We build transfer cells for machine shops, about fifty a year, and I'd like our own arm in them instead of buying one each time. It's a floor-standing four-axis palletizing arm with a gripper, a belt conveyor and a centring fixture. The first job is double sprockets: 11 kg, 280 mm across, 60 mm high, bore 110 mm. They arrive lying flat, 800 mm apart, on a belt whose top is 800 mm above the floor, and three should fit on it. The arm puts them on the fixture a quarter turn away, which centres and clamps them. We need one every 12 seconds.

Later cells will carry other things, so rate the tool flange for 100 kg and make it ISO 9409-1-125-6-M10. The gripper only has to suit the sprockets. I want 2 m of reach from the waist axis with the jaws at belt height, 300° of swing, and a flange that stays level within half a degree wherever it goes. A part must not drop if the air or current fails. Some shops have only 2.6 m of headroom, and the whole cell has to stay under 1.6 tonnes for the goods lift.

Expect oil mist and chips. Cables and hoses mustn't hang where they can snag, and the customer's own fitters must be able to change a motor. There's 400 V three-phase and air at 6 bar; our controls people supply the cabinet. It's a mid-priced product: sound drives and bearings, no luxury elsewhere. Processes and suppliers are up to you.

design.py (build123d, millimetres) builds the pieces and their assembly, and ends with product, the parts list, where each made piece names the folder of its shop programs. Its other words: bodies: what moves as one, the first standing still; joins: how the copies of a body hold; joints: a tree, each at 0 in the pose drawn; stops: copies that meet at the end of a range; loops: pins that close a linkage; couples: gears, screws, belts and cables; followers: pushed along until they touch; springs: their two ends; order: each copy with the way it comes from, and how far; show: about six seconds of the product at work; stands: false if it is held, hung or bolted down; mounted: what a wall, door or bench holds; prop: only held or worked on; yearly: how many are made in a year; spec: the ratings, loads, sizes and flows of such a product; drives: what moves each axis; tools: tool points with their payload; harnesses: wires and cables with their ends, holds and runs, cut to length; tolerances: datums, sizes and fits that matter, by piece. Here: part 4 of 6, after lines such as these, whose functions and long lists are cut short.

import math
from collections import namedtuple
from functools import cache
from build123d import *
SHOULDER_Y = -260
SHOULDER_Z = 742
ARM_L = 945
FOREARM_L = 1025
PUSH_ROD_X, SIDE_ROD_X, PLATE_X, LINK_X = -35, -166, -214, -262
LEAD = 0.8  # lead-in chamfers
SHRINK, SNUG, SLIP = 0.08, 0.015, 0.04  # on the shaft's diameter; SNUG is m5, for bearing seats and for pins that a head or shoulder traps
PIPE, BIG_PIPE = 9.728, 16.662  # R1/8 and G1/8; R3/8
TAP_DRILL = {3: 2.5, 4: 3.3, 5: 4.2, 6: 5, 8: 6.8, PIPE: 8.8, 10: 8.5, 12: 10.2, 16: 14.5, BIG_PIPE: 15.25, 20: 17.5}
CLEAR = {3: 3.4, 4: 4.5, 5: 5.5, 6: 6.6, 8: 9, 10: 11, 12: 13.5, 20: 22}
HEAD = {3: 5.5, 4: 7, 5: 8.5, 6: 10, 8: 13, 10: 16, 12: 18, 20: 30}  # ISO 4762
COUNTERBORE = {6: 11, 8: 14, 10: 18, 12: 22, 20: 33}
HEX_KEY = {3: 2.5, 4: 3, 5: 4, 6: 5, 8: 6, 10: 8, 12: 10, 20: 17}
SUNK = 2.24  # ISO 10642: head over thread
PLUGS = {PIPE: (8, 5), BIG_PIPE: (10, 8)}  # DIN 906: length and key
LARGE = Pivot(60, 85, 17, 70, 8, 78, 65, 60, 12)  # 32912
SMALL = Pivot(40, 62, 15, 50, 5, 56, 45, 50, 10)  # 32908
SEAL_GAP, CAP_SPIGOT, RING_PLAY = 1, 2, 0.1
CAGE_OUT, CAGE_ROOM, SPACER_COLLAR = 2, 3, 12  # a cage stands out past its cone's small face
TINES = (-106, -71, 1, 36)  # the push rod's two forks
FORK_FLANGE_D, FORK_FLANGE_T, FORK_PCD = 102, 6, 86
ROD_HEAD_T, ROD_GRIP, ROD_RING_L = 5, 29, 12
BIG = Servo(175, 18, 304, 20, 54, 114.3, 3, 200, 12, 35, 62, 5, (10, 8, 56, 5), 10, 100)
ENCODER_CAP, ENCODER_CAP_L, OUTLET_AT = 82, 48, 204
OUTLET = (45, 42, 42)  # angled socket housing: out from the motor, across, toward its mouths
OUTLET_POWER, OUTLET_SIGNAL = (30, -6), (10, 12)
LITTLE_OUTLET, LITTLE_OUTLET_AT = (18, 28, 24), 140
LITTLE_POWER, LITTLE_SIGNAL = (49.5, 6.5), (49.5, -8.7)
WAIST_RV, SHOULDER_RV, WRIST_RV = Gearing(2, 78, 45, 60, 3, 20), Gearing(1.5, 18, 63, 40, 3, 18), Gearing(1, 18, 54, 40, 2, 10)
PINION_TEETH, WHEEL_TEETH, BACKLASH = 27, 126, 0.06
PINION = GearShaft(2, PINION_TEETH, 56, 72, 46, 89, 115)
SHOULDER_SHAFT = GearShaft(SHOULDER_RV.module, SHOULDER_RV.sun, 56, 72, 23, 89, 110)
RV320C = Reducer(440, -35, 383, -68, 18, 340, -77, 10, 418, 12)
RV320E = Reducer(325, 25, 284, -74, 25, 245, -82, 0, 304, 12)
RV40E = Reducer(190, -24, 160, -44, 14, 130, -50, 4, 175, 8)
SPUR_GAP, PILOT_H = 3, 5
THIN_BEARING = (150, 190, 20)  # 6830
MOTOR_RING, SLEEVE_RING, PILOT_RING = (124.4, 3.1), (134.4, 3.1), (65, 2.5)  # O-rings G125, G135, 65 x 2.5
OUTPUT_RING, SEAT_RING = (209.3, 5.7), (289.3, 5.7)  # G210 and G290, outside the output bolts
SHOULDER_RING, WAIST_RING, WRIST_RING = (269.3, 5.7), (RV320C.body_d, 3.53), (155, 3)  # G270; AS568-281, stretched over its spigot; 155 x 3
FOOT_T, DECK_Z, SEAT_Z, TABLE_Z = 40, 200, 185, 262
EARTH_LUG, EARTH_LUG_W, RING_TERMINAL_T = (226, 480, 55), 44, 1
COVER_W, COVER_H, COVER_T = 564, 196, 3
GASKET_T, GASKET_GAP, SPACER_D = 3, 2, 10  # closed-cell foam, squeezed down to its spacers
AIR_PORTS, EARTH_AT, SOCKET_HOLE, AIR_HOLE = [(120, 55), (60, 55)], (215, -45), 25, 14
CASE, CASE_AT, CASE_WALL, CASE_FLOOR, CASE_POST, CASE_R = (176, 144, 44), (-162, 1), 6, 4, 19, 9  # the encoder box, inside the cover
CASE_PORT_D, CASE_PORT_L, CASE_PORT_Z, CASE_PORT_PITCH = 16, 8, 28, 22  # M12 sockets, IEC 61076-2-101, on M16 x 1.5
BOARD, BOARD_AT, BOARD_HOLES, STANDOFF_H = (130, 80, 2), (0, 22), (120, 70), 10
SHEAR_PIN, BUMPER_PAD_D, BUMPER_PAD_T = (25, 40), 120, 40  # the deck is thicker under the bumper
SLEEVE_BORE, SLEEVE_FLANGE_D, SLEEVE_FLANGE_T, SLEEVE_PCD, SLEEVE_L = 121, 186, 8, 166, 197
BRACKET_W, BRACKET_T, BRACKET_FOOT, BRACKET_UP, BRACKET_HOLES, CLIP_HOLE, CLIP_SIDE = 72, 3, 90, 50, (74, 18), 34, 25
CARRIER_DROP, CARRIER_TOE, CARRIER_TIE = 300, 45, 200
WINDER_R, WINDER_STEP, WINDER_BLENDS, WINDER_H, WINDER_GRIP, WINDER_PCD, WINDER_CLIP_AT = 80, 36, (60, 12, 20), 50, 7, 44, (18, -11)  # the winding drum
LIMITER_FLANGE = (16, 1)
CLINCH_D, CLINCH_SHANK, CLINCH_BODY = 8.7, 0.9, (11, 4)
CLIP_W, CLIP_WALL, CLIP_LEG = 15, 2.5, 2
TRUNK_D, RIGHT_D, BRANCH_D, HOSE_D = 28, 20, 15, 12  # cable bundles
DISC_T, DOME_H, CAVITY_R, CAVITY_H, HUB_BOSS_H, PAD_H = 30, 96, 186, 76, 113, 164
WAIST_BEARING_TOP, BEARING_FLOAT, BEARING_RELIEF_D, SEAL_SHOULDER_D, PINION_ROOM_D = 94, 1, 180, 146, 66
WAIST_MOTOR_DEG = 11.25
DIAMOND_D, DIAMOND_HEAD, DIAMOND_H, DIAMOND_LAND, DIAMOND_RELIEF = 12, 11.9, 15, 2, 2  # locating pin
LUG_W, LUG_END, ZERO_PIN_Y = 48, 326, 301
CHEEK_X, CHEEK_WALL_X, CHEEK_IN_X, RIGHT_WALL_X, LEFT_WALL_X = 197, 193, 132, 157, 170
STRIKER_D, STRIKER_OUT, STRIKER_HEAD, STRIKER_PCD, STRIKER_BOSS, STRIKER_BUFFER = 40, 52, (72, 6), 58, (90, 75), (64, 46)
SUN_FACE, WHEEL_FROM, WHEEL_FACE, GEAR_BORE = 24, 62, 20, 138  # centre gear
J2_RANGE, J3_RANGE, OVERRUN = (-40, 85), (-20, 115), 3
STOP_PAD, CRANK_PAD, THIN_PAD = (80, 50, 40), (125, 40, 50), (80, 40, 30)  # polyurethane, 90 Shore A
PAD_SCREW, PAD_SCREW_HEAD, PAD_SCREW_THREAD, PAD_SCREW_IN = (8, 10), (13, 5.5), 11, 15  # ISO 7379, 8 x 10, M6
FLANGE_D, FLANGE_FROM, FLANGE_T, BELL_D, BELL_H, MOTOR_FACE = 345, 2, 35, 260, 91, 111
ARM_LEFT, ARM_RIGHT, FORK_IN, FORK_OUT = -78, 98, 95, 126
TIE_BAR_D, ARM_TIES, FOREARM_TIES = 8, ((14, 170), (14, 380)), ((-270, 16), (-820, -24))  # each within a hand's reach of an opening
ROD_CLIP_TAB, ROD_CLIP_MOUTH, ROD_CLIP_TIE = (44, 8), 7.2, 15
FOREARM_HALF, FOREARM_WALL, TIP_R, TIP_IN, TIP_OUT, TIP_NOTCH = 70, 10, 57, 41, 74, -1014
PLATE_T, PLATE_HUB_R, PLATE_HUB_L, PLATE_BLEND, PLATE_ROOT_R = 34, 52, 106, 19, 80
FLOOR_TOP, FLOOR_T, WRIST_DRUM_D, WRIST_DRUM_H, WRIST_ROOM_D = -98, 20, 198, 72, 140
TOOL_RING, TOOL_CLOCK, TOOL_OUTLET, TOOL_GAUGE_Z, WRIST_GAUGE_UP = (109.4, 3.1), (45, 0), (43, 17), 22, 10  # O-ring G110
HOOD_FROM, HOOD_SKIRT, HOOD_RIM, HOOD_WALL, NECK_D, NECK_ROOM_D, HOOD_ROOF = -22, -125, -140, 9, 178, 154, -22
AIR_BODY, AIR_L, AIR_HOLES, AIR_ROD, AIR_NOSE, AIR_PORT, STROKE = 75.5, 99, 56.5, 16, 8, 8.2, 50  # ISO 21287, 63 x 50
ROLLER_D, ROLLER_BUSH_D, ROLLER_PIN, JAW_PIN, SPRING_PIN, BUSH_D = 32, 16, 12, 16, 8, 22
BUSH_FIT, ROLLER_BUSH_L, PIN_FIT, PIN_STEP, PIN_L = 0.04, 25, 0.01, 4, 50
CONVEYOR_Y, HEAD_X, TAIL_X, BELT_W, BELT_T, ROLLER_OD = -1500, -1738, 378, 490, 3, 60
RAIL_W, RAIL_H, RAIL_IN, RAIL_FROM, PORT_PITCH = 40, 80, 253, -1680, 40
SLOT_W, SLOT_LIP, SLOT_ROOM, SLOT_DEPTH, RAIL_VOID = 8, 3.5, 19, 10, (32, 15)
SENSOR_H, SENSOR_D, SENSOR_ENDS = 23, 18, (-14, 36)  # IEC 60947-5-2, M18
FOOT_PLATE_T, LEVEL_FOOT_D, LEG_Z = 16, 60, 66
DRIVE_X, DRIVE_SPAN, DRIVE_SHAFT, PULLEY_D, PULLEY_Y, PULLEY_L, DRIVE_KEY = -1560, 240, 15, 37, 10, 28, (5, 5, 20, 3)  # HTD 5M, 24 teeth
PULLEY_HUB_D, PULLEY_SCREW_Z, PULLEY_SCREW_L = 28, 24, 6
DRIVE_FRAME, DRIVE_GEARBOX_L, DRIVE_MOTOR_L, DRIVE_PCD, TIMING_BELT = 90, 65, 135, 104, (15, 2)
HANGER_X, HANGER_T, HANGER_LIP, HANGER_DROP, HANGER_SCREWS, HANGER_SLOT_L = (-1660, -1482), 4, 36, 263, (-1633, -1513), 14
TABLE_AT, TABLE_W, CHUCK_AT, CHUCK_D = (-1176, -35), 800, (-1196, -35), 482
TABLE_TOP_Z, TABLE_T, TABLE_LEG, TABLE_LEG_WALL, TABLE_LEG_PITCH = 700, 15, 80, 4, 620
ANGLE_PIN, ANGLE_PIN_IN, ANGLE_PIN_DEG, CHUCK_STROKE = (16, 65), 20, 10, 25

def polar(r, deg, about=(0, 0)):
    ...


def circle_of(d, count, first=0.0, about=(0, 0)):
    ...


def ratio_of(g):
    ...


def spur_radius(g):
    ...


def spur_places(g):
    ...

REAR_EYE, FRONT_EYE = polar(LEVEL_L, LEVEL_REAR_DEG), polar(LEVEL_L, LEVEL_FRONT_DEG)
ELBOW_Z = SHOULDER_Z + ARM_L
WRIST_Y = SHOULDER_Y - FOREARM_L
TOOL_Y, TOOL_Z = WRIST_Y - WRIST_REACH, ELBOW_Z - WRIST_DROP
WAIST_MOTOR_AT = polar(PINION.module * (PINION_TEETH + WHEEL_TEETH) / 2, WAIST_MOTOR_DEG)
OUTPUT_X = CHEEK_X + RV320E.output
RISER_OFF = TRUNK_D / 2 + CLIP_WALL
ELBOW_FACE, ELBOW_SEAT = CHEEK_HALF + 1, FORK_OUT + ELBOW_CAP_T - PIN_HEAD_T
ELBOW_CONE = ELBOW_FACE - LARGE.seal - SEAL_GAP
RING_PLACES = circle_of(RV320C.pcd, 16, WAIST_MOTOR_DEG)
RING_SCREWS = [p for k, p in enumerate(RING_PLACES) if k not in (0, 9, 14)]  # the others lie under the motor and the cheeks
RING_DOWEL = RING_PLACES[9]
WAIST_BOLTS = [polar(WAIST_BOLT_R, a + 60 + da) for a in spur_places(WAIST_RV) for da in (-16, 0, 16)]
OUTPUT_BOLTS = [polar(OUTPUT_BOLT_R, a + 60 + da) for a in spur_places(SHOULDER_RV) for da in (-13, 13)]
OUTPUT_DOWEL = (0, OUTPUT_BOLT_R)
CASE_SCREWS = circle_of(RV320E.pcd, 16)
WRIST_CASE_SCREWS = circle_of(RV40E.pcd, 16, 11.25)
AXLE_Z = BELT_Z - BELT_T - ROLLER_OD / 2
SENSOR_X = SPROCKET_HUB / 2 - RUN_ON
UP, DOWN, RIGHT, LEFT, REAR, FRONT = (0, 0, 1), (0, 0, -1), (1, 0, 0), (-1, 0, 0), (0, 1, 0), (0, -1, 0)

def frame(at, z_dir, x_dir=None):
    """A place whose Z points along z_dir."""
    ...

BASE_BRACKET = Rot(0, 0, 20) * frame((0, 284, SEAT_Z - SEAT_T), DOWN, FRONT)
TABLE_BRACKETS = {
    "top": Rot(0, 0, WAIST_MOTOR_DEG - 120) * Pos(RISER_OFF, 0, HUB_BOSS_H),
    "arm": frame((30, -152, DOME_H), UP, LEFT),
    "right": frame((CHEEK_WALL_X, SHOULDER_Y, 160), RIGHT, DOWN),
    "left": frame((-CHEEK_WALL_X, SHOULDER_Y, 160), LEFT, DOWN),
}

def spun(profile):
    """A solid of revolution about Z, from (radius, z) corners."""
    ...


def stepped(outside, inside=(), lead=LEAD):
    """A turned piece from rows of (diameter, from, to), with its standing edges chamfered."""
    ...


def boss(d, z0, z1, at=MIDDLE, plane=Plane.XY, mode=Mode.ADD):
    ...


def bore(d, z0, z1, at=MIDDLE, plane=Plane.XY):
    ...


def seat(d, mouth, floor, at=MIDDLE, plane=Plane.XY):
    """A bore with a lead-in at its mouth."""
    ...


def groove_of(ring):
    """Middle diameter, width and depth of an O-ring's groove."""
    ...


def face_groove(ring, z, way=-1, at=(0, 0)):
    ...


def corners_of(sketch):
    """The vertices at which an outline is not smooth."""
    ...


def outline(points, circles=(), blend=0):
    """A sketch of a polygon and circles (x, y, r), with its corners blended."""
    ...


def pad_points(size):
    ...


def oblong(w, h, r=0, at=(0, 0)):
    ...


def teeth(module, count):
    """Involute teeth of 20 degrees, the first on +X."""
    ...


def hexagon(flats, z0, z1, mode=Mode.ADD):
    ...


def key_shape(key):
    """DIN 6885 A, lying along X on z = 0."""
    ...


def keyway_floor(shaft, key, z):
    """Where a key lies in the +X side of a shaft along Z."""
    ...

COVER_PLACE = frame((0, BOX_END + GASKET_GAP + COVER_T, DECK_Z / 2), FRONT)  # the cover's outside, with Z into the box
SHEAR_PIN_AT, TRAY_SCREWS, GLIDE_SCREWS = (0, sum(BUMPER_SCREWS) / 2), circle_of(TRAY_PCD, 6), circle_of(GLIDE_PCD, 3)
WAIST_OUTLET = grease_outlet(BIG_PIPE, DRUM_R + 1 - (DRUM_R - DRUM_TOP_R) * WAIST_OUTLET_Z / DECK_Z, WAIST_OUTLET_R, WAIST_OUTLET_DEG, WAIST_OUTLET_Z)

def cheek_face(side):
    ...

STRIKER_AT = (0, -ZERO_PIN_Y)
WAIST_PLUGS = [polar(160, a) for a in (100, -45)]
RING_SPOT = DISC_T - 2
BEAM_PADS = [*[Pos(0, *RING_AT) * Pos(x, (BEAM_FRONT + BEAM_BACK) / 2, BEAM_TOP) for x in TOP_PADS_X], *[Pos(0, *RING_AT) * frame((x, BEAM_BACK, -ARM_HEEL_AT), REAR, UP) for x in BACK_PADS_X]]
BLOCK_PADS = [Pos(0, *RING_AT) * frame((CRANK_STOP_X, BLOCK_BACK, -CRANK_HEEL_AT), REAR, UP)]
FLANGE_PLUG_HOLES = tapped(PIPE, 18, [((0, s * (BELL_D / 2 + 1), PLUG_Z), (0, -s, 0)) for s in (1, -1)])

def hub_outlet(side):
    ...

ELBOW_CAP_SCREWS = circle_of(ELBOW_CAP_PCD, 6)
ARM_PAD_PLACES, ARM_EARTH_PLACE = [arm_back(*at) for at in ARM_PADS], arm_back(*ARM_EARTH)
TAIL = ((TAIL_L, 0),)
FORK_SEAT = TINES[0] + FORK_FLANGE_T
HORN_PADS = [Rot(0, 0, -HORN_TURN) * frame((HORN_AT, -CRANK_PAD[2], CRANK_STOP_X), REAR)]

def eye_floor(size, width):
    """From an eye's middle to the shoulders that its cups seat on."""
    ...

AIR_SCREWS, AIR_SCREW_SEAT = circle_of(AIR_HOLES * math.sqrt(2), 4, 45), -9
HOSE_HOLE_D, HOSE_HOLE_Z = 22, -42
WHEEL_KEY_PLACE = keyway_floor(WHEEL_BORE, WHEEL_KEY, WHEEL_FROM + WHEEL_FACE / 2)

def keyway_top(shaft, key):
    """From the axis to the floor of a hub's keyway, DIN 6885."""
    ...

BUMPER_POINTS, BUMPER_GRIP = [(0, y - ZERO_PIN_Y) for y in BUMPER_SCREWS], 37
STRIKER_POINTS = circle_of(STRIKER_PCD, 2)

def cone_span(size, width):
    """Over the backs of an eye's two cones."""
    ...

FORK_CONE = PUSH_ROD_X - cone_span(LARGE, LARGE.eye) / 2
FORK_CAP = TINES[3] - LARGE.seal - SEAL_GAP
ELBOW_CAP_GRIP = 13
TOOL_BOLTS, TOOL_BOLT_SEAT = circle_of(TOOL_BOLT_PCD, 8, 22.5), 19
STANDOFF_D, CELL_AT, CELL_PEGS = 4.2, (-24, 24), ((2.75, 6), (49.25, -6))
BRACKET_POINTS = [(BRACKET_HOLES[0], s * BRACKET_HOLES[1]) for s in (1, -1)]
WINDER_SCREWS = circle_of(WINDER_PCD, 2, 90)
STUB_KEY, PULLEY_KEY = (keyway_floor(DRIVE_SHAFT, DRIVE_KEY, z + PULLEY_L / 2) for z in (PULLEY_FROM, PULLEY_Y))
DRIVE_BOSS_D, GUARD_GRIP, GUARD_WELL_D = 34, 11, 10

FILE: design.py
# ======== Bought drives, drawn to their mounting sizes

def rotor_rows(m, play=0.0):
    """Encoder end, brake disc, magnet core and front journal; with play, the room they turn in."""
    at = [round(f * m.length) for f in (-0.97, -0.9, -0.86, -0.76, -0.14)]
    journal = m.shaft + 8 + 2 * play
    return [(journal, at[0] - play, at[1] - play), (m.rotor + 20 * play, at[1] - play, at[2] + play), (journal, at[2] + play, at[3] - play), (m.rotor + 20 * play, at[3] - play, at[4] + play), (journal, at[4] + play, m.collar)]


def socket_mouth(d, depth, plane, at=(0, 0)):
    """A round socket with its insert, sunk along the plane's Z."""
    bore(d, 0, depth, [at], plane)
    boss(0.7 * d, 0, depth, [at], plane)


def key_place(m):
    return keyway_floor(m.shaft, m.key, (m.collar + m.shaft_l) / 2)


@cache
def make_servo_case(m):
    """Its mounting face lies on z = 0, with the shaft toward +Z and the cable outlet on +X."""
    with BuildSketch() as section:
        RectangleRounded(m.frame, m.frame, m.corner)
        with GridLocations(2 * m.notch + m.frame, 2 * m.notch + m.frame, 2, 2):
            RectangleRounded(m.frame, m.frame, 0.8 * m.corner, mode=Mode.SUBTRACT)
        fillet(corners_of(section), 0.4 * m.corner)
    with BuildPart() as case:
        extrude(oblong(m.frame, m.frame, m.corner), -m.flange)
        extrude(section.sketch, m.length, dir=DOWN)
        boss(m.pilot - SLIP, 0, m.pilot_h)
        bore(CLEAR[m.screw], -m.flange, 0, circle_of(m.circle, 4, 45))
        if m is BIG:
            extrude(Pos(0, 0, -m.length) * oblong(ENCODER_CAP + 1, ENCODER_CAP + 1, 2), -6)
            boss(ENCODER_CAP, -m.length, -m.length - ENCODER_CAP_L)
            fillet(case.edges().group_by(Axis.Z)[0], 3)
        else:
            with Locations(((m.frame + LITTLE_OUTLET[0]) / 2, 0, -LITTLE_OUTLET_AT)):
                Box(*LITTLE_OUTLET)
            for d, at in ((12, LITTLE_POWER), (8, LITTLE_SIGNAL)):
                socket_mouth(d, 9, Plane.XY.offset(LITTLE_OUTLET[2] / 2 - LITTLE_OUTLET_AT), at)
        add(stepped(rotor_rows(m, 0.04), lead=0), mode=Mode.SUBTRACT)
    return case.part


@cache
def make_servo_rotor(m):
    with BuildPart() as rotor:
        add(stepped([*rotor_rows(m), (m.shaft - 0.02, m.collar, m.shaft_l)], lead=0.5))
        add(key_place(m) * key_shape(m.key), mode=Mode.SUBTRACT)
        bore(m.end_screw, m.shaft_l / 2, m.shaft_l)
    return rotor.part


@cache
def make_servo_outlet():
    """The big motor's angled socket housing: it stands on x = 0, with its two mouths toward -Z."""
    with BuildPart() as outlet:
        Box(*OUTLET, align=(Align.MIN, Align.CENTER, Align.CENTER))
        fillet(outlet.edges().filter_by(Axis.X).group_by(Axis.Z)[-1], 8)
        for d, at in ((23, OUTLET_POWER), (12, OUTLET_SIGNAL)):
            socket_mouth(d, 13, Plane.XY.offset(-OUTLET[2] / 2), at)
    return outlet.part


def carrier_rows(rv, play=0.0):
    """The carrier between the reducer's two angular bearings; with play, the room it turns in."""
    low, high = rv.below + 12, rv.top - 14
    d = rv.carrier_d - SLIP + 2 * play
    return [(d, rv.output, low - play), (d + 12, low - play, high + play), (d, high + play, rv.top)]


def crank_places(g):
    return [polar(spur_radius(g), a) for a in spur_places(g)]


def crank_rows(rv, g, play=0.0):
    """An eccentric shaft between its taper bearings, from the underside of its spur gear."""
    d, end = 14 * g.module + 2 * play, -SPUR_GAP - (rv.top - rv.output) // 2
    return [(d, end - play, end + 6 - play), (d + 6, end + 6 - play, -SPUR_GAP - 6 + play), (d, -SPUR_GAP - 6 + play, 0)]


OUTPUT_GRIP = 52


@cache
def make_reducer_case(rv):
    with BuildPart() as case:
        boss(rv.body_d - SLIP, rv.below, rv.above)
        boss(rv.flange_d - SLIP, 0, rv.flange_t)
        add(stepped([*carrier_rows(rv, 0.04), (rv.carrier_d + 3, rv.top, rv.above)], lead=0), mode=Mode.SUBTRACT)
        if rv is RV320E:
            face_groove(SHOULDER_RING, rv.flange_t)
            bore(CLEAR[rv.screw], 0, rv.flange_t, CASE_SCREWS)
        elif rv is RV320C:
            bore(rv.screw, 0, rv.flange_t, RING_PLACES)
        else:
            span = [(rv.above + s * groove_of(WRIST_RING)[1]) / 2 for s in (-1, 1)]
            add(stepped([(rv.body_d, *span)], [(WRIST_RING[0], *span)], 0), mode=Mode.SUBTRACT)
            bore(CLEAR[rv.screw], 0, rv.flange_t, WRIST_CASE_SCREWS)
    return case.part


@cache
def make_reducer_carrier(rv, g):
    with BuildPart() as carrier:
        add(stepped(carrier_rows(rv), lead=0.5))
        add([Pos(*at, rv.top + SPUR_GAP) * stepped(crank_rows(rv, g, 0.04), lead=0) for at in crank_places(g)], mode=Mode.SUBTRACT)
        bore(crank_rows(rv, g)[0][0], rv.output, rv.top, crank_places(g))
        if rv is RV320C:
            bore(GEAR_BORE, rv.output, rv.top)
            seat(THIN_BEARING[1], rv.top, rv.top - THIN_BEARING[2])
            bore(BEARING_RELIEF_D, rv.top - THIN_BEARING[2] - 2, rv.top)
        else:
            bore(g.module * (g.sun + 6), rv.output, rv.top)
            bore(DIAMOND_D, rv.output, rv.output + DIAMOND_H + 1, [TOOL_CLOCK if rv is RV40E else OUTPUT_DOWEL])
        if rv is RV40E:
            bore(10, rv.output, rv.output + 22, TOOL_BOLTS)
        else:
            bolts = WAIST_BOLTS if rv is RV320C else OUTPUT_BOLTS
            bore(CLEAR[20], rv.output, rv.top, bolts)
            bore(COUNTERBORE[20], rv.output + OUTPUT_GRIP, rv.top, bolts)
    return carrier.part


@cache
def make_reducer_crank(rv, g):
    """An eccentric shaft with its spur gear."""
    with BuildPart() as crank:
        extrude(teeth(g.module, g.spur), g.face, dir=UP)
        add(stepped(crank_rows(rv, g), lead=0))
    return crank.part


PISTON = (63, 17, 14)  # bore, from the rear face, thickness
SWITCH, SWITCH_HEAD, SWITCH_Z = (6, 4.5, 28), 13, 62
SWITCH_MOUTH = (-SWITCH_HEAD / 2, -(SWITCH[1] + SWITCH_HEAD) / 2, 0)


def cylinder_length(stroke):
    return AIR_L - STROKE + stroke


def cylinder_ports(stroke):
    return AIR_PORT, cylinder_length(stroke) - AIR_PORT


@cache
def make_cylinder_body(stroke):
    """The rear face lies on z = 0, and the ports face +X."""
    length = cylinder_length(stroke)
    with BuildPart() as body:
        extrude(oblong(AIR_BODY, AIR_BODY, 7.5), length)
        bore(TAP_DRILL[8], 0, length, AIR_SCREWS)
        if stroke == STROKE:
            bore(8, 0, 20, AIR_SCREWS)
        bore(PIPE, AIR_BODY / 2 - 7.5, AIR_BODY / 2, [(0, z) for z in cylinder_ports(stroke)], Plane.YZ)
        bore(AIR_ROD + 0.1, PISTON[1], length)
        bore(PISTON[0], PISTON[1], PISTON[1] + PISTON[2] + stroke)
        extrude(oblong(SWITCH[0], 2 * SWITCH[1], at=(0, -AIR_BODY / 2)), length, mode=Mode.SUBTRACT)
    return body.part


@cache
def make_cylinder_rod(stroke):
    nose = cylinder_length(stroke) + AIR_NOSE
    with BuildPart() as rod:
        boss(PISTON[0] - 0.1, PISTON[1], PISTON[1] + PISTON[2])
        boss(AIR_ROD, PISTON[1], nose)
        bore(10, nose - 16, nose)
    return rod.part


@cache
def make_cylinder_switch():
    with BuildPart() as switch:
        Box(*SWITCH)
        with Locations((0, SWITCH_MOUTH[1])):
            Box(SWITCH_HEAD, SWITCH_HEAD, SWITCH[2])
        socket_mouth(8, 7, Plane(frame(SWITCH_MOUTH, RIGHT)))
    return switch.part


@cache
def make_arrival_sensor():
    """It looks along +Z at the workpiece's hub."""
    with BuildPart() as sensor:
        add(stepped([(SENSOR_D, *SENSOR_ENDS)]))
        socket_mouth(12, 9, Plane.XY.offset(SENSOR_ENDS[0]))
    return sensor.part


def drive_shaft_rows(play=0.0):
    return [(DRIVE_SHAFT + 14 + 2 * play, -40 - play, -20 + play), (DRIVE_SHAFT + 3 + 2 * play, -20 + play, PULLEY_Y)]


DRIVE_BOX, DRIVE_BOX_Z = (56, 30, 56), -130


@cache
def make_gear_motor_case():
    with BuildPart() as case:
        extrude(oblong(DRIVE_FRAME, DRIVE_FRAME, 8), -DRIVE_GEARBOX_L)
        boss(DRIVE_FRAME - 1, -DRIVE_GEARBOX_L - DRIVE_MOTOR_L, -DRIVE_GEARBOX_L)
        boss(DRIVE_BOSS_D, 0, HANGER_T)
        with Locations((0, -DRIVE_FRAME / 2 - 5, DRIVE_BOX_Z)):
            Box(*DRIVE_BOX)
        bore(6, -18, 0, circle_of(DRIVE_PCD, 4, 45))
        add(stepped(drive_shaft_rows(0.04), lead=0), mode=Mode.SUBTRACT)
    return case.part


@cache
def make_gear_motor_shaft():
    with BuildPart() as shaft:
        add(stepped([*drive_shaft_rows(), (DRIVE_SHAFT - 0.02, PULLEY_Y, PULLEY_Y + PULLEY_L)], lead=0.5))
        add(PULLEY_KEY * key_shape(DRIVE_KEY), mode=Mode.SUBTRACT)
    return shaft.part


# ======== Standard parts

def raceway(size, z):
    return size.outer / 2 - 4.5 + 0.2 * z


@cache
def make_taper_cup(size):
    """Its back lies on z = 0."""
    width = 0.8 * size.width
    return spun([(raceway(size, 0), 0), (size.outer / 2 - 0.6, 0), (size.outer / 2, 0.6), (size.outer / 2, width), (raceway(size, width), width)])


@cache
def make_taper_cone(size):
    """Inner ring, rollers and cage, with its back on top."""
    r, rib, cage, low, high = size.bore / 2, size.track / 2, raceway(size, 0) - 1, 1.5, 0.8 * size.width
    return spun([(r, 0), (rib - 1, 0), (rib - 1, -CAGE_OUT), (cage, -CAGE_OUT), (cage, low), (raceway(size, low) - 0.02, low), (raceway(size, high) - 0.02, high),
                 (rib + 1, high + 1), (rib + 1, size.width), (r + 0.6, size.width), (r, size.width - 0.6)])


@cache
def make_ball_ring(size, outer):
    """The outer ring of a ball bearing, or the inner one with its balls."""
    d, big, width = size
    section, middle, play = (big - d) / 2, (big + d) / 2, 0.02 * outer
    balls = (middle + 0.5 * section + 2 * play, 0.25 * width - play, 0.75 * width + play)
    land = middle + (0.3 if outer else -0.3) * section
    rows = [(land, 0, balls[1]), balls, (land, balls[2], width)]
    return stepped([(big, 0, width)], rows, 0.5) if outer else stepped(rows, [(d, 0, width)], 0.5)


@cache
def make_lip_seal(d, big, width):
    """DIN 3760 A, with its air side on z = 0."""
    section = [(0.35, 0), (1, 0), (1, 0.9), (0.93, 1), (0.74, 1), (0.74, 0.28), (0.45, 0.28), (0.45, 0.9), (0.25, 0.9), (0, 0.74), (0, 0.66)]
    return spun([(d / 2 + a * (big - d) / 2, -b * width) for a, b in section])


@cache
def make_o_ring(ring):
    with BuildPart() as cord:
        Torus((ring[0] + ring[1]) / 2, ring[1] / 2)
    return cord.part


@cache
def make_bush(d, big, length):
    """ISO 2795, with the bore that it has once it is pressed in."""
    return stepped([(big + BUSH_FIT, -length / 2, length / 2)], [(d, -length / 2, length / 2)], 0.4)


@cache
def make_key(key):
    with BuildPart() as solid:
        add(key_shape(key))
        chamfer(solid.edges().filter_by(Plane.XY), 0.3)
    return solid.part


@cache
def make_spring_pin():
    """DIN 1469 C, 8 x 25, about the neck that the spring's loop lies in."""
    return stepped([(SPRING_PIN, -20.8, -1), (5.6, -1, 1), (SPRING_PIN, 1, 4.2)], lead=0.4)


@cache
def make_diamond_pin(d, head_d, h):
    """Its hole may lie off along X, so it sets the angle and leaves the centring to the spigot."""
    shank, head, land = d / 2, head_d / 2, DIAMOND_LAND / 2
    with BuildPart() as pin:
        add(spun([(0, -h), (shank - LEAD, -h), (shank, LEAD - h), (shank, 0), (head, 0), (head, h - LEAD), (head - LEAD, h), (0, h)]))
        for side in (1, -1):
            relief = ((land, shank), (shank - DIAMOND_RELIEF, 0), (land, -shank), (d, -shank), (d, shank))
            extrude(outline([(side * x, y) for x, y in relief]), h, dir=UP, mode=Mode.SUBTRACT)
    return pin.part


def make_dowel(d, length):
    return stepped([(d, 0, length)], lead=d / 10)


@cache
def make_cap_screw(m, length):
    with BuildPart() as screw:
        add(spun([(0, -length), (0.42 * m, -length), (m / 2, 0.08 * m - length), (m / 2, 0), (HEAD[m] / 2, 0), (HEAD[m] / 2, 0.9 * m), (HEAD[m] / 2 - 0.1 * m, m), (0, m)]))
        hexagon(HEX_KEY[m], 0.45 * m, m, Mode.SUBTRACT)
    return screw.part


@cache
def make_sunk_screw(m, length):
    with BuildPart() as screw:
        add(spun([(0, -length), (0.42 * m, -length), (m / 2, 0.08 * m - length), (m / 2, (1 - SUNK) * m / 2), (SUNK * m / 2, 0), (0, 0)]))
        hexagon(0.65 * m, -0.4 * m, 0, Mode.SUBTRACT)
    return screw.part


@cache
def make_shoulder_screw():
    (d, length), (head, height) = PAD_SCREW, PAD_SCREW_HEAD
    with BuildPart() as screw:
        add(stepped([(6, -PAD_SCREW_THREAD, 0), (d, 0, length), (head, length, length + height)], lead=0.3))
        hexagon(HEX_KEY[5], length + 2, length + height, Mode.SUBTRACT)
    return screw.part


@cache
def make_set_screw(m, length):
    with BuildPart() as screw:
        add(stepped([(m, -length, 0)], lead=0.08 * m))
        hexagon(m / 2, -0.39 * length, 0, Mode.SUBTRACT)
    return screw.part


@cache
def make_nut(m, flats, height):
    with BuildPart() as nut:
        hexagon(flats, 0, height)
        bore(m, 0, height)
    return nut.part


@cache
def make_lock_nut():
    with BuildPart() as nut:
        add([make_nut(8, 13, 6.8), spun([(4, 6.8), (6.1, 6.8), (5.2, 9.2), (4, 9.2)])])
    return nut.part


@cache
def make_taper_plug(pipe):
    length, key = PLUGS[pipe]
    with BuildPart() as plug:
        add(stepped([(pipe, -length, 0)], lead=0.5))
        hexagon(key, -length / 2, 0, Mode.SUBTRACT)
    return plug.part


BULKHEAD_OUT, BULKHEAD_IN, BULKHEAD_THREAD, BOX_SOCKET_H = 6, 24, 12, 13
ELBOW_H, ELBOW_REACH, PILOT_PORT_H, VALVE_DEG = 14, 21, 27, -30


@cache
def make_bulkhead(d, mouth, insert=0):
    """A feed-through socket or tube union: its collar bears on z = 0."""
    with BuildPart() as body:
        boss(d + 6, -2.5, 0)
        boss(d, -BULKHEAD_OUT, BULKHEAD_IN)
        bore(mouth, -BULKHEAD_OUT, 6)
        bore(mouth, BULKHEAD_IN - 13, BULKHEAD_IN)
        boss(insert or mouth - 2, -BULKHEAD_OUT, BULKHEAD_IN, mode=Mode.ADD if insert else Mode.SUBTRACT)
    return body.part


@cache
def make_signal_socket():
    """A panel socket whose contacts are crimped on the leads behind it."""
    with BuildPart() as body:
        boss(SOCKET_HOLE + 6, -2.5, 0)
        boss(SOCKET_HOLE, -BULKHEAD_OUT, BULKHEAD_THREAD)
        socket_mouth(21, 12, Plane.XY.offset(-BULKHEAD_OUT))
    return body.part


@cache
def make_box_socket():
    """A potted M12 socket; its hexagon bears on z = 0, with an O-ring sunk into its face."""
    with BuildPart() as body:
        boss(CASE_PORT_D, -CASE_PORT_L, 0)
        hexagon(18, 0, 4)
        boss(15, 4, BOX_SOCKET_H)
        socket_mouth(12, -9, Plane.XY.offset(BOX_SOCKET_H))
    return body.part


@cache
def make_clinch_nut():
    return stepped([(CLINCH_D, -CLINCH_SHANK, 0), (CLINCH_BODY[0], 0, CLINCH_BODY[1])], [(6, -CLINCH_SHANK, CLINCH_BODY[1])], 0)


@cache
def make_limiter():
    """A flanged sleeve that takes its screw's preload off the plastic."""
    d, t = LIMITER_FLANGE
    return stepped([(d, -t, 0), (CLEAR[8] - 0.2, 0, WINDER_GRIP)], [(6.4, -t, WINDER_GRIP)], 0)


@cache
def make_air_elbow():
    with BuildPart() as elbow:
        boss(PIPE, -6, 0)
        hexagon(13, 0, 5)
        boss(12.8, 5, ELBOW_H + 6.5)
        boss(12, 0, ELBOW_REACH, [(0, ELBOW_H)], Plane.YZ)
        bore(6, 0, ELBOW_REACH, [(0, ELBOW_H)], Plane.YZ)
        bore(4, -6, ELBOW_H + 1)
    return elbow.part


@cache
def make_double_banjo(turn, through):
    """An elbow with a second port above it: open to the first on the tee, and shut off from it as the check valve's pilot."""
    upper = Plane(Rot(0, 0, turn) * Plane.YZ.location)
    with BuildPart() as banjo:
        add(make_air_elbow())
        boss(12.8, ELBOW_H + 6, PILOT_PORT_H + 6.5)
        boss(12, 0, ELBOW_REACH, [(0, PILOT_PORT_H)], upper)
        bore(6, 0, ELBOW_REACH, [(0, PILOT_PORT_H)], upper)
        if through:
            bore(4, ELBOW_H, PILOT_PORT_H + 1)
    return banjo.part


@cache
def make_gasket_spacer():
    return stepped([(SPACER_D, 0, GASKET_GAP)], [(6.4, 0, GASKET_GAP)], 0)


@cache
def make_standoff():
    return stepped([(STANDOFF_D, 0, STANDOFF_H)], [(3, 0, STANDOFF_H)], 0)


def clip_eye(d):
    """Where the bundle lies in a P-clip, from the foot of its screw; the bundle runs along Y."""
    return -d / 2 - 9, 0, d / 2 + CLIP_WALL


@cache
def make_p_clip(d):
    x, _, z = clip_eye(d)
    with BuildPart() as clip:
        boss(d + 2 * CLIP_WALL - 0.2, -CLIP_W / 2, CLIP_W / 2, [(x, z)], Plane.XZ)
        extrude(oblong(8 - x, CLIP_W - 2, 2, ((x + 8) / 2, 0)), CLIP_LEG)
        bore(d, -CLIP_W, CLIP_W, [(x, z)], Plane.XZ)
        bore(6.4, 0, CLIP_LEG)
    return clip.part


@cache
def make_rod_clip():
    """It snaps on a tie bar along Z, and the bundle is tied to its tab along Y."""
    with BuildPart() as clip:
        boss(TIE_BAR_D + CLIP_WALL, -CLIP_W / 2, CLIP_W / 2)
        extrude(oblong(CLIP_WALL, ROD_CLIP_TAB[0], at=(-(TIE_BAR_D + CLIP_WALL) / 2 - 0.5, 0)), ROD_CLIP_TAB[1] / 2, both=True)
        bore(TIE_BAR_D, -CLIP_W, CLIP_W)
        extrude(oblong(TIE_BAR_D, ROD_CLIP_MOUTH, at=(TIE_BAR_D / 2, 0)), CLIP_W, both=True, mode=Mode.SUBTRACT)
    return clip.part


@cache
def make_grommet():
    """It lines the hose hole in the gripper's neck, whose outside is z = 0."""
    return stepped([(HOSE_HOLE_D, -14, 0), (HOSE_HOLE_D + 6, 0, 3)], [(HOSE_D, -14, 3)])


@cache
def make_slot_nut():
    with BuildPart() as nut:
        extrude(oblong(20, SLOT_ROOM - 5.5), -5)
        extrude(oblong(20, SLOT_W - 0.4), 2)
        bore(6, -5, 2)
    return nut.part


FOOT_PAD_H, FOOT_STUD = 21, (28, 88)


@cache
def make_levelling_foot():
    with BuildPart() as pad:
        add(spun([(0, 0), (LEVEL_FOOT_D / 2, 0), (LEVEL_FOOT_D / 2, 6), (12, FOOT_PAD_H), (0, FOOT_PAD_H)]))
        bore(9, 0, FOOT_PAD_H, circle_of(42, 2))
    return pad.part


@cache
def make_levelling_stud():
    with BuildPart() as stud:
        hexagon(17, FOOT_PAD_H, FOOT_STUD[0])
        boss(12, *FOOT_STUD)
    return stud.part


@cache
def make_pulley():
    rim = PULLEY_D + 7
    with BuildPart() as pulley:
        add(stepped([(rim, 0, 1.5), (PULLEY_D, 1.5, TIMING_BELT[0] + 3.5), (rim, TIMING_BELT[0] + 3.5, TIMING_BELT[0] + 5), (PULLEY_HUB_D, TIMING_BELT[0] + 5, PULLEY_L)], [(DRIVE_SHAFT, 0, PULLEY_L)], 0))
        Box(keyway_top(DRIVE_SHAFT, DRIVE_KEY), DRIVE_KEY[0], PULLEY_L, align=(Align.MIN, Align.CENTER, Align.MIN), mode=Mode.SUBTRACT)
        bore(4, -PULLEY_HUB_D, 0, [(0, PULLEY_SCREW_Z)], Plane.XZ)
    return pulley.part


@cache
def make_belt(span, d, width, t):
    """Round two like wheels, the first on the origin and the second on +X. Teeth and lacing are left off"""
    with BuildPart() as belt:
        with BuildSketch():
            with Locations((span / 2, 0)):
                SlotCenterToCenter(span, d + 2 * t)
                SlotCenterToCenter(span, d, mode=Mode.SUBTRACT)
        extrude(amount=width / 2, both=True)
    return belt.part


# ======== Where each copy goes, in the order of assembly

# The pivots are packed with grease for life. Each gear case is filled at a plug on the motor's side until fresh grease leaves the outlet beyond the reducer;
# a tenth is then drawn off at the upper plug, which leaves air for it to swell into.
PLACES, BODIES, JOINS, JOINTS, LOOPS, COUPLES = {}, {"floor": []}, [], [], [], []


def fit(piece, body, places, way=None, travel=120, join=None, **words):
    """Adds copies of a piece to a body and gives their steps. Each comes from its own +Z, unless a way is given."""
    steps = {}
    for place in places if isinstance(places, list) else [places]:
        PLACES.setdefault(piece, []).append(place)
        BODIES.setdefault(body, []).append(last(piece))
        if join:
            JOINS.append([last(piece), *join])
        steps.setdefault(tuple(round(v, 6) + 0.0 for v in way or Plane(place).z_dir), []).append(last(piece))
    return [{"put": names, **(words or {"from": list(side), "travel": travel})} for side, names in steps.items()]


def last(piece):
    return f"{piece}-{len(PLACES[piece])}"


def unit(*fits):
    """The parts of one bought unit go in together."""
    return [{**fits[0][0], "put": [name for steps in fits for step in steps for name in step["put"]]}]


def group(name, steps, way, travel):
    return [{"group": name, "steps": steps}, {"put": ["@" + name], "from": list(way), "travel": travel}]


def spots(place, points, z=0):
    return [place * Pos(x, y, z) for x, y in points]


def plugged(place, holes):
    """Where the taper plugs of these holes lie."""
    return [place * Plane(origin=h.at, z_dir=-Vector(h.along)).location * Pos(0, 0, -1) for h in holes]


def flipped(places):
    return [place * Rot(180, 0, 0) for place in places]


def hinge(name, base, moves, place, **words):
    JOINTS.append({"name": name, "type": "hinge", "on": base, "moves": moves, "at": list(place.position), "axis": [round(v, 9) for v in Plane(place).z_dir], **words})


def pivot(at, x, side=1):
    """A place on the pivot at (y, z), with its Z to the right or the left."""
    return frame((x, *at), (side, 0, 0))


def beside(at, by):
    return at[0] + by[0], at[1] + by[1]


SHOULDER, ELBOW_AT, WRIST_AT = (SHOULDER_Y, SHOULDER_Z), (SHOULDER_Y, ELBOW_Z), (WRIST_Y, ELBOW_Z)
CRANK_PIN, TAIL_PIN = beside(SHOULDER, TAIL[0]), beside(ELBOW_AT, TAIL[0])
LINK_FOOT, LINK_HEAD, ROD_REAR, ROD_FRONT = beside(SHOULDER, REAR_EYE), beside(ELBOW_AT, REAR_EYE), beside(ELBOW_AT, FRONT_EYE), beside(WRIST_AT, FRONT_EYE)
TABLE, WRIST, TOOL = Pos(0, 0, TABLE_Z), Pos(0, TOOL_Y, ELBOW_Z), Pos(0, TOOL_Y, TOOL_Z)
MOTORS = {"J1": frame((*WAIST_MOTOR_AT, TABLE_Z + PAD_H), DOWN, (*polar(1, WAIST_MOTOR_DEG), 0)),
          "J2": frame((CHEEK_X + MOTOR_FACE, *SHOULDER), LEFT, FRONT),
          "J3": frame((-CHEEK_X - MOTOR_FACE, *SHOULDER), RIGHT, FRONT),
          "J4": frame((0, TOOL_Y, ELBOW_Z + FLOOR_TOP), DOWN)}

OUTLETS = {axis: frame((MOTORS[axis] * Pos(BIG.frame / 2, 0, -OUTLET_AT)).position, UP, tuple(Plane(MOTORS[axis]).x_dir)) for axis in ("J1", "J2", "J3")}
CYLINDER = TOOL * Pos(0, 0, HOOD_ROOF) * Rot(180, 0, 0)
AIR_FITTINGS = {name: frame((CYLINDER * Pos(AIR_BODY / 2, 0, z)).position, RIGHT) * Rot(0, 0, turn) for name, z, turn in zip(("Pilot check valve", "Air tee"), cylinder_ports(STROKE), (VALVE_DEG, 0))}
PILOT_TURNS = {"Pilot check valve": -90 - VALVE_DEG, "Air tee": 90}
CHUCK = Pos(*CHUCK_AT, TABLE_TOP_Z)
CHUCK_CYLINDER = CHUCK * Pos(0, 0, -TABLE_T - cylinder_length(CHUCK_STROKE))
CHUCK_ELBOWS = [CHUCK_CYLINDER * frame((AIR_BODY / 2, 0, z), RIGHT) for z in cylinder_ports(CHUCK_STROKE)]
GROMMET = TOOL * frame((0, NECK_D / 2 + 2.2, HOSE_HOLE_Z), REAR)
DRIVE_SIDE = frame((HEAD_X, CONVEYOR_Y - RAIL_IN - RAIL_W, AXLE_Z), FRONT)
SENSOR_PLACE = frame((SENSOR_X, CONVEYOR_Y + RAIL_IN + RAIL_W, AXLE_Z + RAIL_H / 2), UP, FRONT)
SENSOR = SENSOR_PLACE * frame((0, 0, SENSOR_H), RIGHT)
WINDER = TABLE * TABLE_BRACKETS["top"] * Pos(-RISER_OFF, 0, -CARRIER_DROP)
CASE_PLACE = COVER_PLACE * Pos(*CASE_AT, COVER_T)
CLIP_SEATS, CLIPS, TIES, EARTHS = {}, {}, {}, {}
SERIES = {LARGE: "32912", SMALL: "32908"}


def o_ring_z(ring, face, way=-1):
    """The middle of an O-ring that lies on the floor of its groove."""
    return face + way * (groove_of(ring)[2] - ring[1] / 2)


def taper_bearing(size, place, housing, shaft, way=None, cup_join=None):
    name = f"Bearing {SERIES[size]}"
    return unit(fit(f"{name} cup", housing, place, way, join=cup_join), fit(f"{name} cone", shaft, place, way))


def ball_bearing(name, place, housing, shaft, holder, journal, way=None):
    return unit(fit(f"{name} outer ring", housing, place, way, join=holder and (holder, "press")), fit(f"{name} inner ring", shaft, place, way, join=(journal, "press")))


def lip_seal(size, place, body, holder):
    return fit(f"Lip seal {size.track}", body, place, join=(holder, "press"))


def eye_set(size, width, at, x, link, body, pin_body, spacer):
    """Spacer, two bearings and two seals in a link's eye."""
    floor = eye_floor(size, width)
    return [*taper_bearing(size, pivot(at, x - floor, -1), body, pin_body, cup_join=(link, "press")),
            *fit(spacer, pin_body, pivot(at, x - floor)),
            *taper_bearing(size, pivot(at, x + floor), body, pin_body, cup_join=(link, "press")),
            *[step for side in (1, -1) for step in lip_seal(size, pivot(at, x + side * width / 2, side), body, link)]]


def clamp_cap(size, place, body):
    return [*fit(f"Clamp cap {size.bore}", body, place, travel=40), *fit(f"Pivot screw M{size.screw}, thread lock", body, place * Pos(0, 0, size.seal + SEAL_GAP), travel=40)]


def fork_pin(at, body):
    return [*fit("Fork pin", body, pivot(at, FORK_SEAT, -1), travel=140),
            *fit("Sunk screw M6x16", body, spots(pivot(at, TINES[0], -1), circle_of(FORK_PCD, 4, 45)), travel=30),
            *fit("Fork sleeve", body, pivot(at, FORK_CONE + cone_span(LARGE, LARGE.eye))),
            *clamp_cap(LARGE, pivot(at, FORK_CAP), body)]


def rod_pin(at, face, side, body):
    """A pin that stands out of its host's face toward that side. It is tapped in, m5 in H7, and its head and clamp cap hold it."""
    return [*fit("Rod pin", body, pivot(at, face - side * ROD_GRIP, -side), travel=90), *fit("Rod seal ring", body, pivot(at, face, side), travel=60)]


def stop_pads(piece, size, places, body, casting):
    """A pad is bonded on, and held by two shoulder screws whose heads stay below the deepest blow."""
    return [*fit(piece, body, places, travel=40, join=(casting, "glue")),
            *fit("Shoulder screw, thread lock", body, [spot for place in places for spot in spots(place, pad_points(size))], travel=70)]


def clip(name, d, place, body, screw="Screw M6x12, thread lock", **words):
    CLIPS[name] = (f"P-clip {d}-{len(PLACES.get(f'P-clip {d}', [])) + 1}", place * Pos(*clip_eye(d)))
    return [*fit(f"P-clip {d}", body, place, travel=30, **words), *fit(screw, body, place * Pos(0, 0, CLIP_LEG), travel=25, **words)]


def tie_bars(link, body, casting, at, points, face, turn):
    """Bars across a hollow link. The harness is drawn in past them with its plugs on, and then tied to their open clips."""
    steps = fit(f"{link} tie bar", body, spots(pivot(at, face), points), travel=220, join=(casting, "glue"))
    for k, place in enumerate(spots(pivot(at, (ARM_LEFT + ARM_RIGHT) / 2), points), 1):
        plane = Plane(place * Rot(0, 0, turn))
        way = [[round(v) for v in move] for move in (-14 * plane.x_dir, (-FOREARM_L if turn else ARM_L) * plane.y_dir)]
        steps += fit("Rod clip", body, plane.location, join=(f"{link} tie bar-{k}", "snap"), path=way)
        TIES[f"{body} {k}"] = (last("Rod clip"), plane.location * Pos(-(TIE_BAR_D + BRANCH_D) / 2 - CLIP_WALL - 1, ROD_CLIP_TIE))
    return steps


def earth_screw(name, body, place, **words):
    """It holds a ring terminal on a seat that is masked from paint."""
    steps = fit("Earth screw", body, place * Pos(0, 0, RING_TERMINAL_T), travel=25, **words)
    EARTHS[name] = (last("Earth screw"), place)
    return steps


def nutted_sheet(piece, name, place, nuts, body, way=None):
    """A bent sheet with nuts clinched into it, so that what it carries is screwed on from one side once the harness is in."""
    steps = [*fit(piece, body, place), *fit("Clinch nut M6", body, nuts, travel=15, join=(last(piece), "press"))]
    return group(f"{name} bracket", steps, way or [round(v) for v in Plane(place).z_dir], CARRIER_DROP + 50)


def bracket(name, d, place, body, turn=0, way=None, screw="Screw M6x12, thread lock"):
    """With no turn the bundle runs along the upright."""
    spot = place * frame((0, CLIP_SIDE, CLIP_HOLE), LEFT, REAR) * Rot(0, 0, turn)
    CLIP_SEATS[name] = (d, spot, body)
    return [*nutted_sheet("Cable bracket", name, place, flipped([spot * Pos(0, 0, -BRACKET_T)]), body, way), *fit(screw, body, spots(place, BRACKET_POINTS, BRACKET_T), travel=25)]


def reducer(axis, name, rv, g, place, case_body, carrier_body, way, sense, phase=0):
    """An RV reducer: each eccentric shaft turns once for each pin, against the carrier."""
    steps = [fit(f"{name} reducer case", case_body, place, way, 200), fit(f"{name} reducer carrier", carrier_body, place, way)]
    for k, (a, at) in enumerate(zip(spur_places(g), crank_places(g)), 1):
        shaft, body = place * Pos(*at, rv.top + SPUR_GAP) * Rot(0, 0, a + 180 + (180 + (a - phase) * g.sun) / g.spur), f"{axis} eccentric {k}"
        steps.append(fit(f"{name} reducer eccentric", body, shaft, way))
        hinge(body, carrier_body, body, shaft)
        COUPLES.append({"follows": body, "drive": axis, "ratio": sense * g.pins, "between": [last(f"{name} reducer eccentric"), last(f"{name} reducer {'case' if rv is RV320C else 'carrier'}")], "unit": True})
    if rv is RV320C:  # it comes with the centre gear's lower bearing, under its spur gears
        lower = place * Pos(0, 0, rv.top - THIN_BEARING[2])
        steps += [fit("Waist reducer outer ring", carrier_body, lower, way), fit("Waist reducer inner ring", "centre gear", lower, way)]
    return unit(*steps)


def servo(axis, m, name, gear, g, body):
    """A motor with its keyed gear, built up on the bench and screwed on."""
    place, rotor = MOTORS[axis], f"{axis} rotor"
    back = tuple(round(-v) for v in Plane(place).z_dir)
    hinge(rotor, body, rotor, place * Rot(180, 0, 0))
    parts = [fit(f"{name} motor", body, place), fit(f"{name} motor rotor", rotor, place)]
    if axis in OUTLETS:
        parts.append(fit("Main motor sockets", body, OUTLETS[axis]))
    steps = [*unit(*parts), *fit(f"Key {m.key[0]}x{m.key[2]}", rotor, place * key_place(m), tuple(Plane(place).x_dir), 30), *fit(gear, rotor, place),
             *fit(f"Shaft screw M{m.end_screw}, thread lock", rotor, place * Pos(0, 0, g.end))]
    return [*group(f"{axis} motor", steps, back, 400), *fit("Screw M12x35" if m is BIG else "Screw M5x16", body, flipped(spots(place, circle_of(m.circle, 4, 45), -m.flange)), travel=m.length + 40)]


def sun_couple(axis, follower, gear, name, g):
    """The sun turns against the case, and its planets ride on the carrier."""
    COUPLES.append({"follows": follower, "drive": f"{axis} eccentric {g.count}", "ratio": -ratio_of(g) / g.pins, "between": [last(gear), last(f"{name} reducer eccentric")]})


def waist():
    gear_z, sleeve_z = TABLE_Z + RV320C.top - THIN_BEARING[2], SEAT_Z - SLEEVE_FLANGE_T - 1
    hinge("J1", "floor", "turntable", TABLE, range=[-165, 165])  # 3 degrees short of the bumper
    hinge("centre gear", "turntable", "centre gear", TABLE * Pos(0, 0, CAVITY_H))
    gear, striker = Pos(0, 0, gear_z) * Rot(0, 0, WAIST_MOTOR_DEG), TABLE * Pos(*STRIKER_AT, STRIKER_BOSS[1])
    steps = [
        *fit("Base", "floor", Pos()),
        *bracket("base", TRUNK_D, BASE_BRACKET, "floor", 90, REAR),
        *fit("Drain plug", "floor", plugged(Pos(), WAIST_OUTLET), travel=30),
        *fit("Dowel 25x40", "floor", Pos(*SHEAR_PIN_AT, DECK_Z - SHEAR_PIN[1] / 2), join=("Base-1", "press")),
        *fit("Bumper", "floor", Pos(0, ZERO_PIN_Y, DECK_Z)),
        *fit("Screw M12x60", "floor", spots(Pos(0, ZERO_PIN_Y), BUMPER_POINTS, DECK_Z + BUMPER_GRIP)),
        *fit("O-ring G135", "floor", Pos(0, 0, o_ring_z(SLEEVE_RING, sleeve_z, 1))),
        *fit("Cable sleeve", "floor", Pos(0, 0, sleeve_z)),
        *fit("Sunk screw M6x16", "floor", spots(Pos(), circle_of(SLEEVE_PCD, 4, 45), sleeve_z + SLEEVE_FLANGE_T), travel=220),
        *fit("O-ring G290", "floor", Pos(0, 0, o_ring_z(SEAT_RING, SEAT_Z)), travel=220),
        *reducer("J1", "Waist", RV320C, WAIST_RV, TABLE, "turntable", "floor", UP, 1, WAIST_MOTOR_DEG),
        *fit("Screw M20x80", "floor", spots(Pos(), WAIST_BOLTS, SEAT_Z + OUTPUT_GRIP), travel=220),
        *fit("O-ring AS568 281", "turntable", TABLE * Pos(0, 0, o_ring_z(WAIST_RING, 0, 1))),
        *fit("Diamond pin", "turntable", TABLE * frame(RING_DOWEL, UP, RING_DOWEL), join=("Waist reducer case-1", "press")),
        *group("centre gear", [
            *fit("Centre gear", "centre gear", gear),
            *fit("Key 5x16", "centre gear", gear * WHEEL_KEY_PLACE, travel=20),
            *fit("Centre wheel", "centre gear", gear, join=("Centre gear-1", "press")),
            *ball_bearing("Bearing 6830", TABLE * Pos(0, 0, WAIST_BEARING_TOP - THIN_BEARING[2]), "turntable", "centre gear", None, "Centre gear-1")], UP, 200),
        *group("turntable", [
            *fit("Turntable", "turntable", TABLE),
            *fit("Striker", "turntable", striker, travel=150),
            *fit("Screw M6x16, thread lock", "turntable", spots(striker, STRIKER_POINTS, STRIKER_HEAD[1]), travel=30),
            *fit("Striker buffer", "turntable", TABLE * Pos(*STRIKER_AT, 2 - STRIKER_OUT), DOWN, 60, ("Striker-1", "glue")),
            *stop_pads("Stop pad", STOP_PAD, [TABLE * place for place in BEAM_PADS], "turntable", "Turntable-1"),
            *stop_pads("Crank stop pad", CRANK_PAD, [TABLE * place for place in BLOCK_PADS], "turntable", "Turntable-1")], UP, 250),
        *fit("Screw M12x60", "turntable", spots(TABLE, RING_SCREWS, RING_SPOT)),
        *fit("Lip seal 135", "turntable", TABLE * Pos(0, 0, HUB_BOSS_H), join=("Turntable-1", "press")),
        *fit("Grease plug", "turntable", spots(TABLE, WAIST_PLUGS, DOME_H), travel=30),
        *nutted_sheet("Cable carrier", "carrier", TABLE * TABLE_BRACKETS["top"], spots(WINDER, WINDER_SCREWS, BRACKET_T), "turntable"),
        *bracket("top", TRUNK_D, TABLE * TABLE_BRACKETS["top"] * Pos(0, 0, BRACKET_T), "turntable", screw="Screw M6x16, thread lock"),
        *bracket("arm", BRANCH_D, TABLE * TABLE_BRACKETS["arm"], "turntable", 65),
        *bracket("right", RIGHT_D, TABLE * TABLE_BRACKETS["right"], "turntable"),
        *bracket("left", BRANCH_D, TABLE * TABLE_BRACKETS["left"], "turntable"),
        *fit("O-ring G125", "turntable", TABLE * Pos(*WAIST_MOTOR_AT, o_ring_z(MOTOR_RING, PAD_H))),
        *servo("J1", BIG, "Main", "Waist pinion", PINION, "turntable")]
    sun_couple("J1", "centre gear", "Centre gear", "Waist", WAIST_RV)
    COUPLES.append({"follows": "J1 rotor", "drive": "centre gear", "ratio": -WHEEL_TEETH / PINION_TEETH, "between": ["Waist pinion-1", "Centre wheel-1"]})
    return steps


def shoulder_drive(axis, side, link):
    face, out = TABLE * cheek_face(side), (side, 0, 0)
    steps = [
        *fit("O-ring G210", link, face * Pos(0, 0, o_ring_z(OUTPUT_RING, RV320E.output))),
        *reducer(axis, "Shoulder", RV320E, SHOULDER_RV, face, "turntable", link, out, -side),
        *fit("Screw M20x80", link, spots(face, OUTPUT_BOLTS, RV320E.output + OUTPUT_GRIP), travel=160),  # set in anaerobic sealant, which also shuts the crank's through holes
        *fit("O-ring G270", "turntable", face * Pos(0, 0, o_ring_z(SHOULDER_RING, RV320E.flange_t))),
        *group(f"{axis} flange", [
            *fit("Motor flange", "turntable", face),
            *fit("Grease plug", "turntable", plugged(face, FLANGE_PLUG_HOLES), travel=60)], out, 200),
        *fit("Screw M12x60", "turntable", spots(face, CASE_SCREWS, FLANGE_T), travel=160),
        *fit("O-ring G125", "turntable", face * Pos(0, 0, o_ring_z(MOTOR_RING, MOTOR_FACE))),
        *servo(axis, BIG, "Main", "Shoulder gear shaft", SHOULDER_SHAFT, "turntable")]
    sun_couple(axis, f"{axis} rotor", "Shoulder gear shaft", "Shoulder", SHOULDER_RV)
    return steps


def hub_fittings(side, body, casting):
    return [*fit("Diamond pin", body, TABLE * cheek_face(side) * Pos(*OUTPUT_DOWEL, RV320E.output) * Rot(0, 0, 90), travel=30, join=(casting, "press")),
            *fit("Grease plug", body, plugged(pivot(SHOULDER, 0), hub_outlet(side)), travel=30)]


def shoulder():
    """Main arm and crank each hang on the bearings of their own reducer, and nothing else joins them there."""
    # Each axis meets its pads 3 degrees past its range, and so do the forks of crank and forearm on the main arm's back; the push rod meets nothing.
    # The controller keeps J3 within 65 degrees of J2, so each has its whole range only when the other has moved, and clear of the conveyor
    hinge("J2", "turntable", "main arm", pivot(SHOULDER, OUTPUT_X), range=list(J2_RANGE), after={"J1": 90, "J3": 22.5})
    hinge("J3", "turntable", "crank", pivot(SHOULDER, -OUTPUT_X), range=list(J3_RANGE), after={"J1": 90, "J2": 47.5})
    hinge("crank pin", "crank", "push rod", pivot(CRANK_PIN, PUSH_ROD_X))
    push_rod = [*fit("Push rod", "push rod", pivot(CRANK_PIN, PUSH_ROD_X) * Rot(0, 0, 90)),
                *[step for at, pin in ((CRANK_PIN, "crank"), (TAIL_PIN, "forearm")) for step in eye_set(LARGE, LARGE.eye, at, PUSH_ROD_X, "Push rod-1", "push rod", pin, "Push rod cone spacer")]]
    crank = [*fit("Crank", "crank", pivot(SHOULDER, 0)),
             *hub_fittings(-1, "crank", "Crank-1"),
             *stop_pads("Crank stop pad", CRANK_PAD, [pivot(SHOULDER, 0) * place for place in HORN_PADS], "crank", "Crank-1"),
             *group("push rod", push_rod, REAR, 200),
             *fork_pin(CRANK_PIN, "crank")]
    arm = [*fit("Main arm", "main arm", pivot(SHOULDER, 0)),
           *hub_fittings(1, "main arm", "Main arm-1"),
           *tie_bars("Arm", "main arm", "Main arm-1", SHOULDER, ARM_TIES, ARM_RIGHT, 0),
           *stop_pads("Thin stop pad", THIN_PAD, [pivot(SHOULDER, 0) * place for place in ARM_PAD_PLACES], "main arm", "Main arm-1")]
    return [*group("main arm", arm, UP, 500), *shoulder_drive("J2", 1, "main arm"), *group("crank", crank, REAR, 700), *shoulder_drive("J3", -1, "crank")]


def elbow():
    """Both bearings sit back to back in the forearm's hub, so their thrust stays in it. The shaft stands still in the main arm,
    and its clamp cap draws caps, rings, cones and spacers together against its head, which ties the fork's tines."""
    hinge("elbow", "main arm", "forearm", pivot(ELBOW_AT, 0))
    hinge("plate pivot", "main arm", "elbow plate", pivot(ELBOW_AT, PLATE_X))
    steps = group("forearm", [*fit("Forearm", "forearm", pivot(ELBOW_AT, 0)),
                              *tie_bars("Forearm", "forearm", "Forearm-1", ELBOW_AT, FOREARM_TIES, FOREARM_HALF, -90),
                              *eye_set(LARGE, 2 * ELBOW_FACE, ELBOW_AT, 0, "Forearm-1", "forearm", "main arm", "Elbow cone spacer"),
                              *fit("Elbow seal ring", "main arm", [pivot(ELBOW_AT, side * ELBOW_CONE, side) for side in (1, -1)])], UP, 250)
    for side in (1, -1):
        face = pivot(ELBOW_AT, side * FORK_OUT, side)
        steps += [*fit("Elbow cap", "main arm", face), *fit("Screw M6x25", "main arm", spots(face, ELBOW_CAP_SCREWS, ELBOW_CAP_GRIP))]
    steps += [*fit("Elbow shaft", "main arm", pivot(ELBOW_AT, ELBOW_SEAT), travel=440), *fit("Elbow sleeve", "main arm", pivot(ELBOW_AT, -ELBOW_SEAT, -1), travel=160)]
    plate = [*fit("Elbow plate", "elbow plate", pivot(ELBOW_AT, PLATE_X)),
             *eye_set(LARGE, PLATE_HUB_L, ELBOW_AT, PLATE_X, "Elbow plate-1", "elbow plate", "main arm", "Plate cone spacer"),
             *rod_pin(LINK_HEAD, PLATE_X - PLATE_T / 2, -1, "elbow plate"), *rod_pin(ROD_REAR, PLATE_X + PLATE_T / 2, 1, "elbow plate")]
    return [*steps, *fork_pin(TAIL_PIN, "forearm")], plate
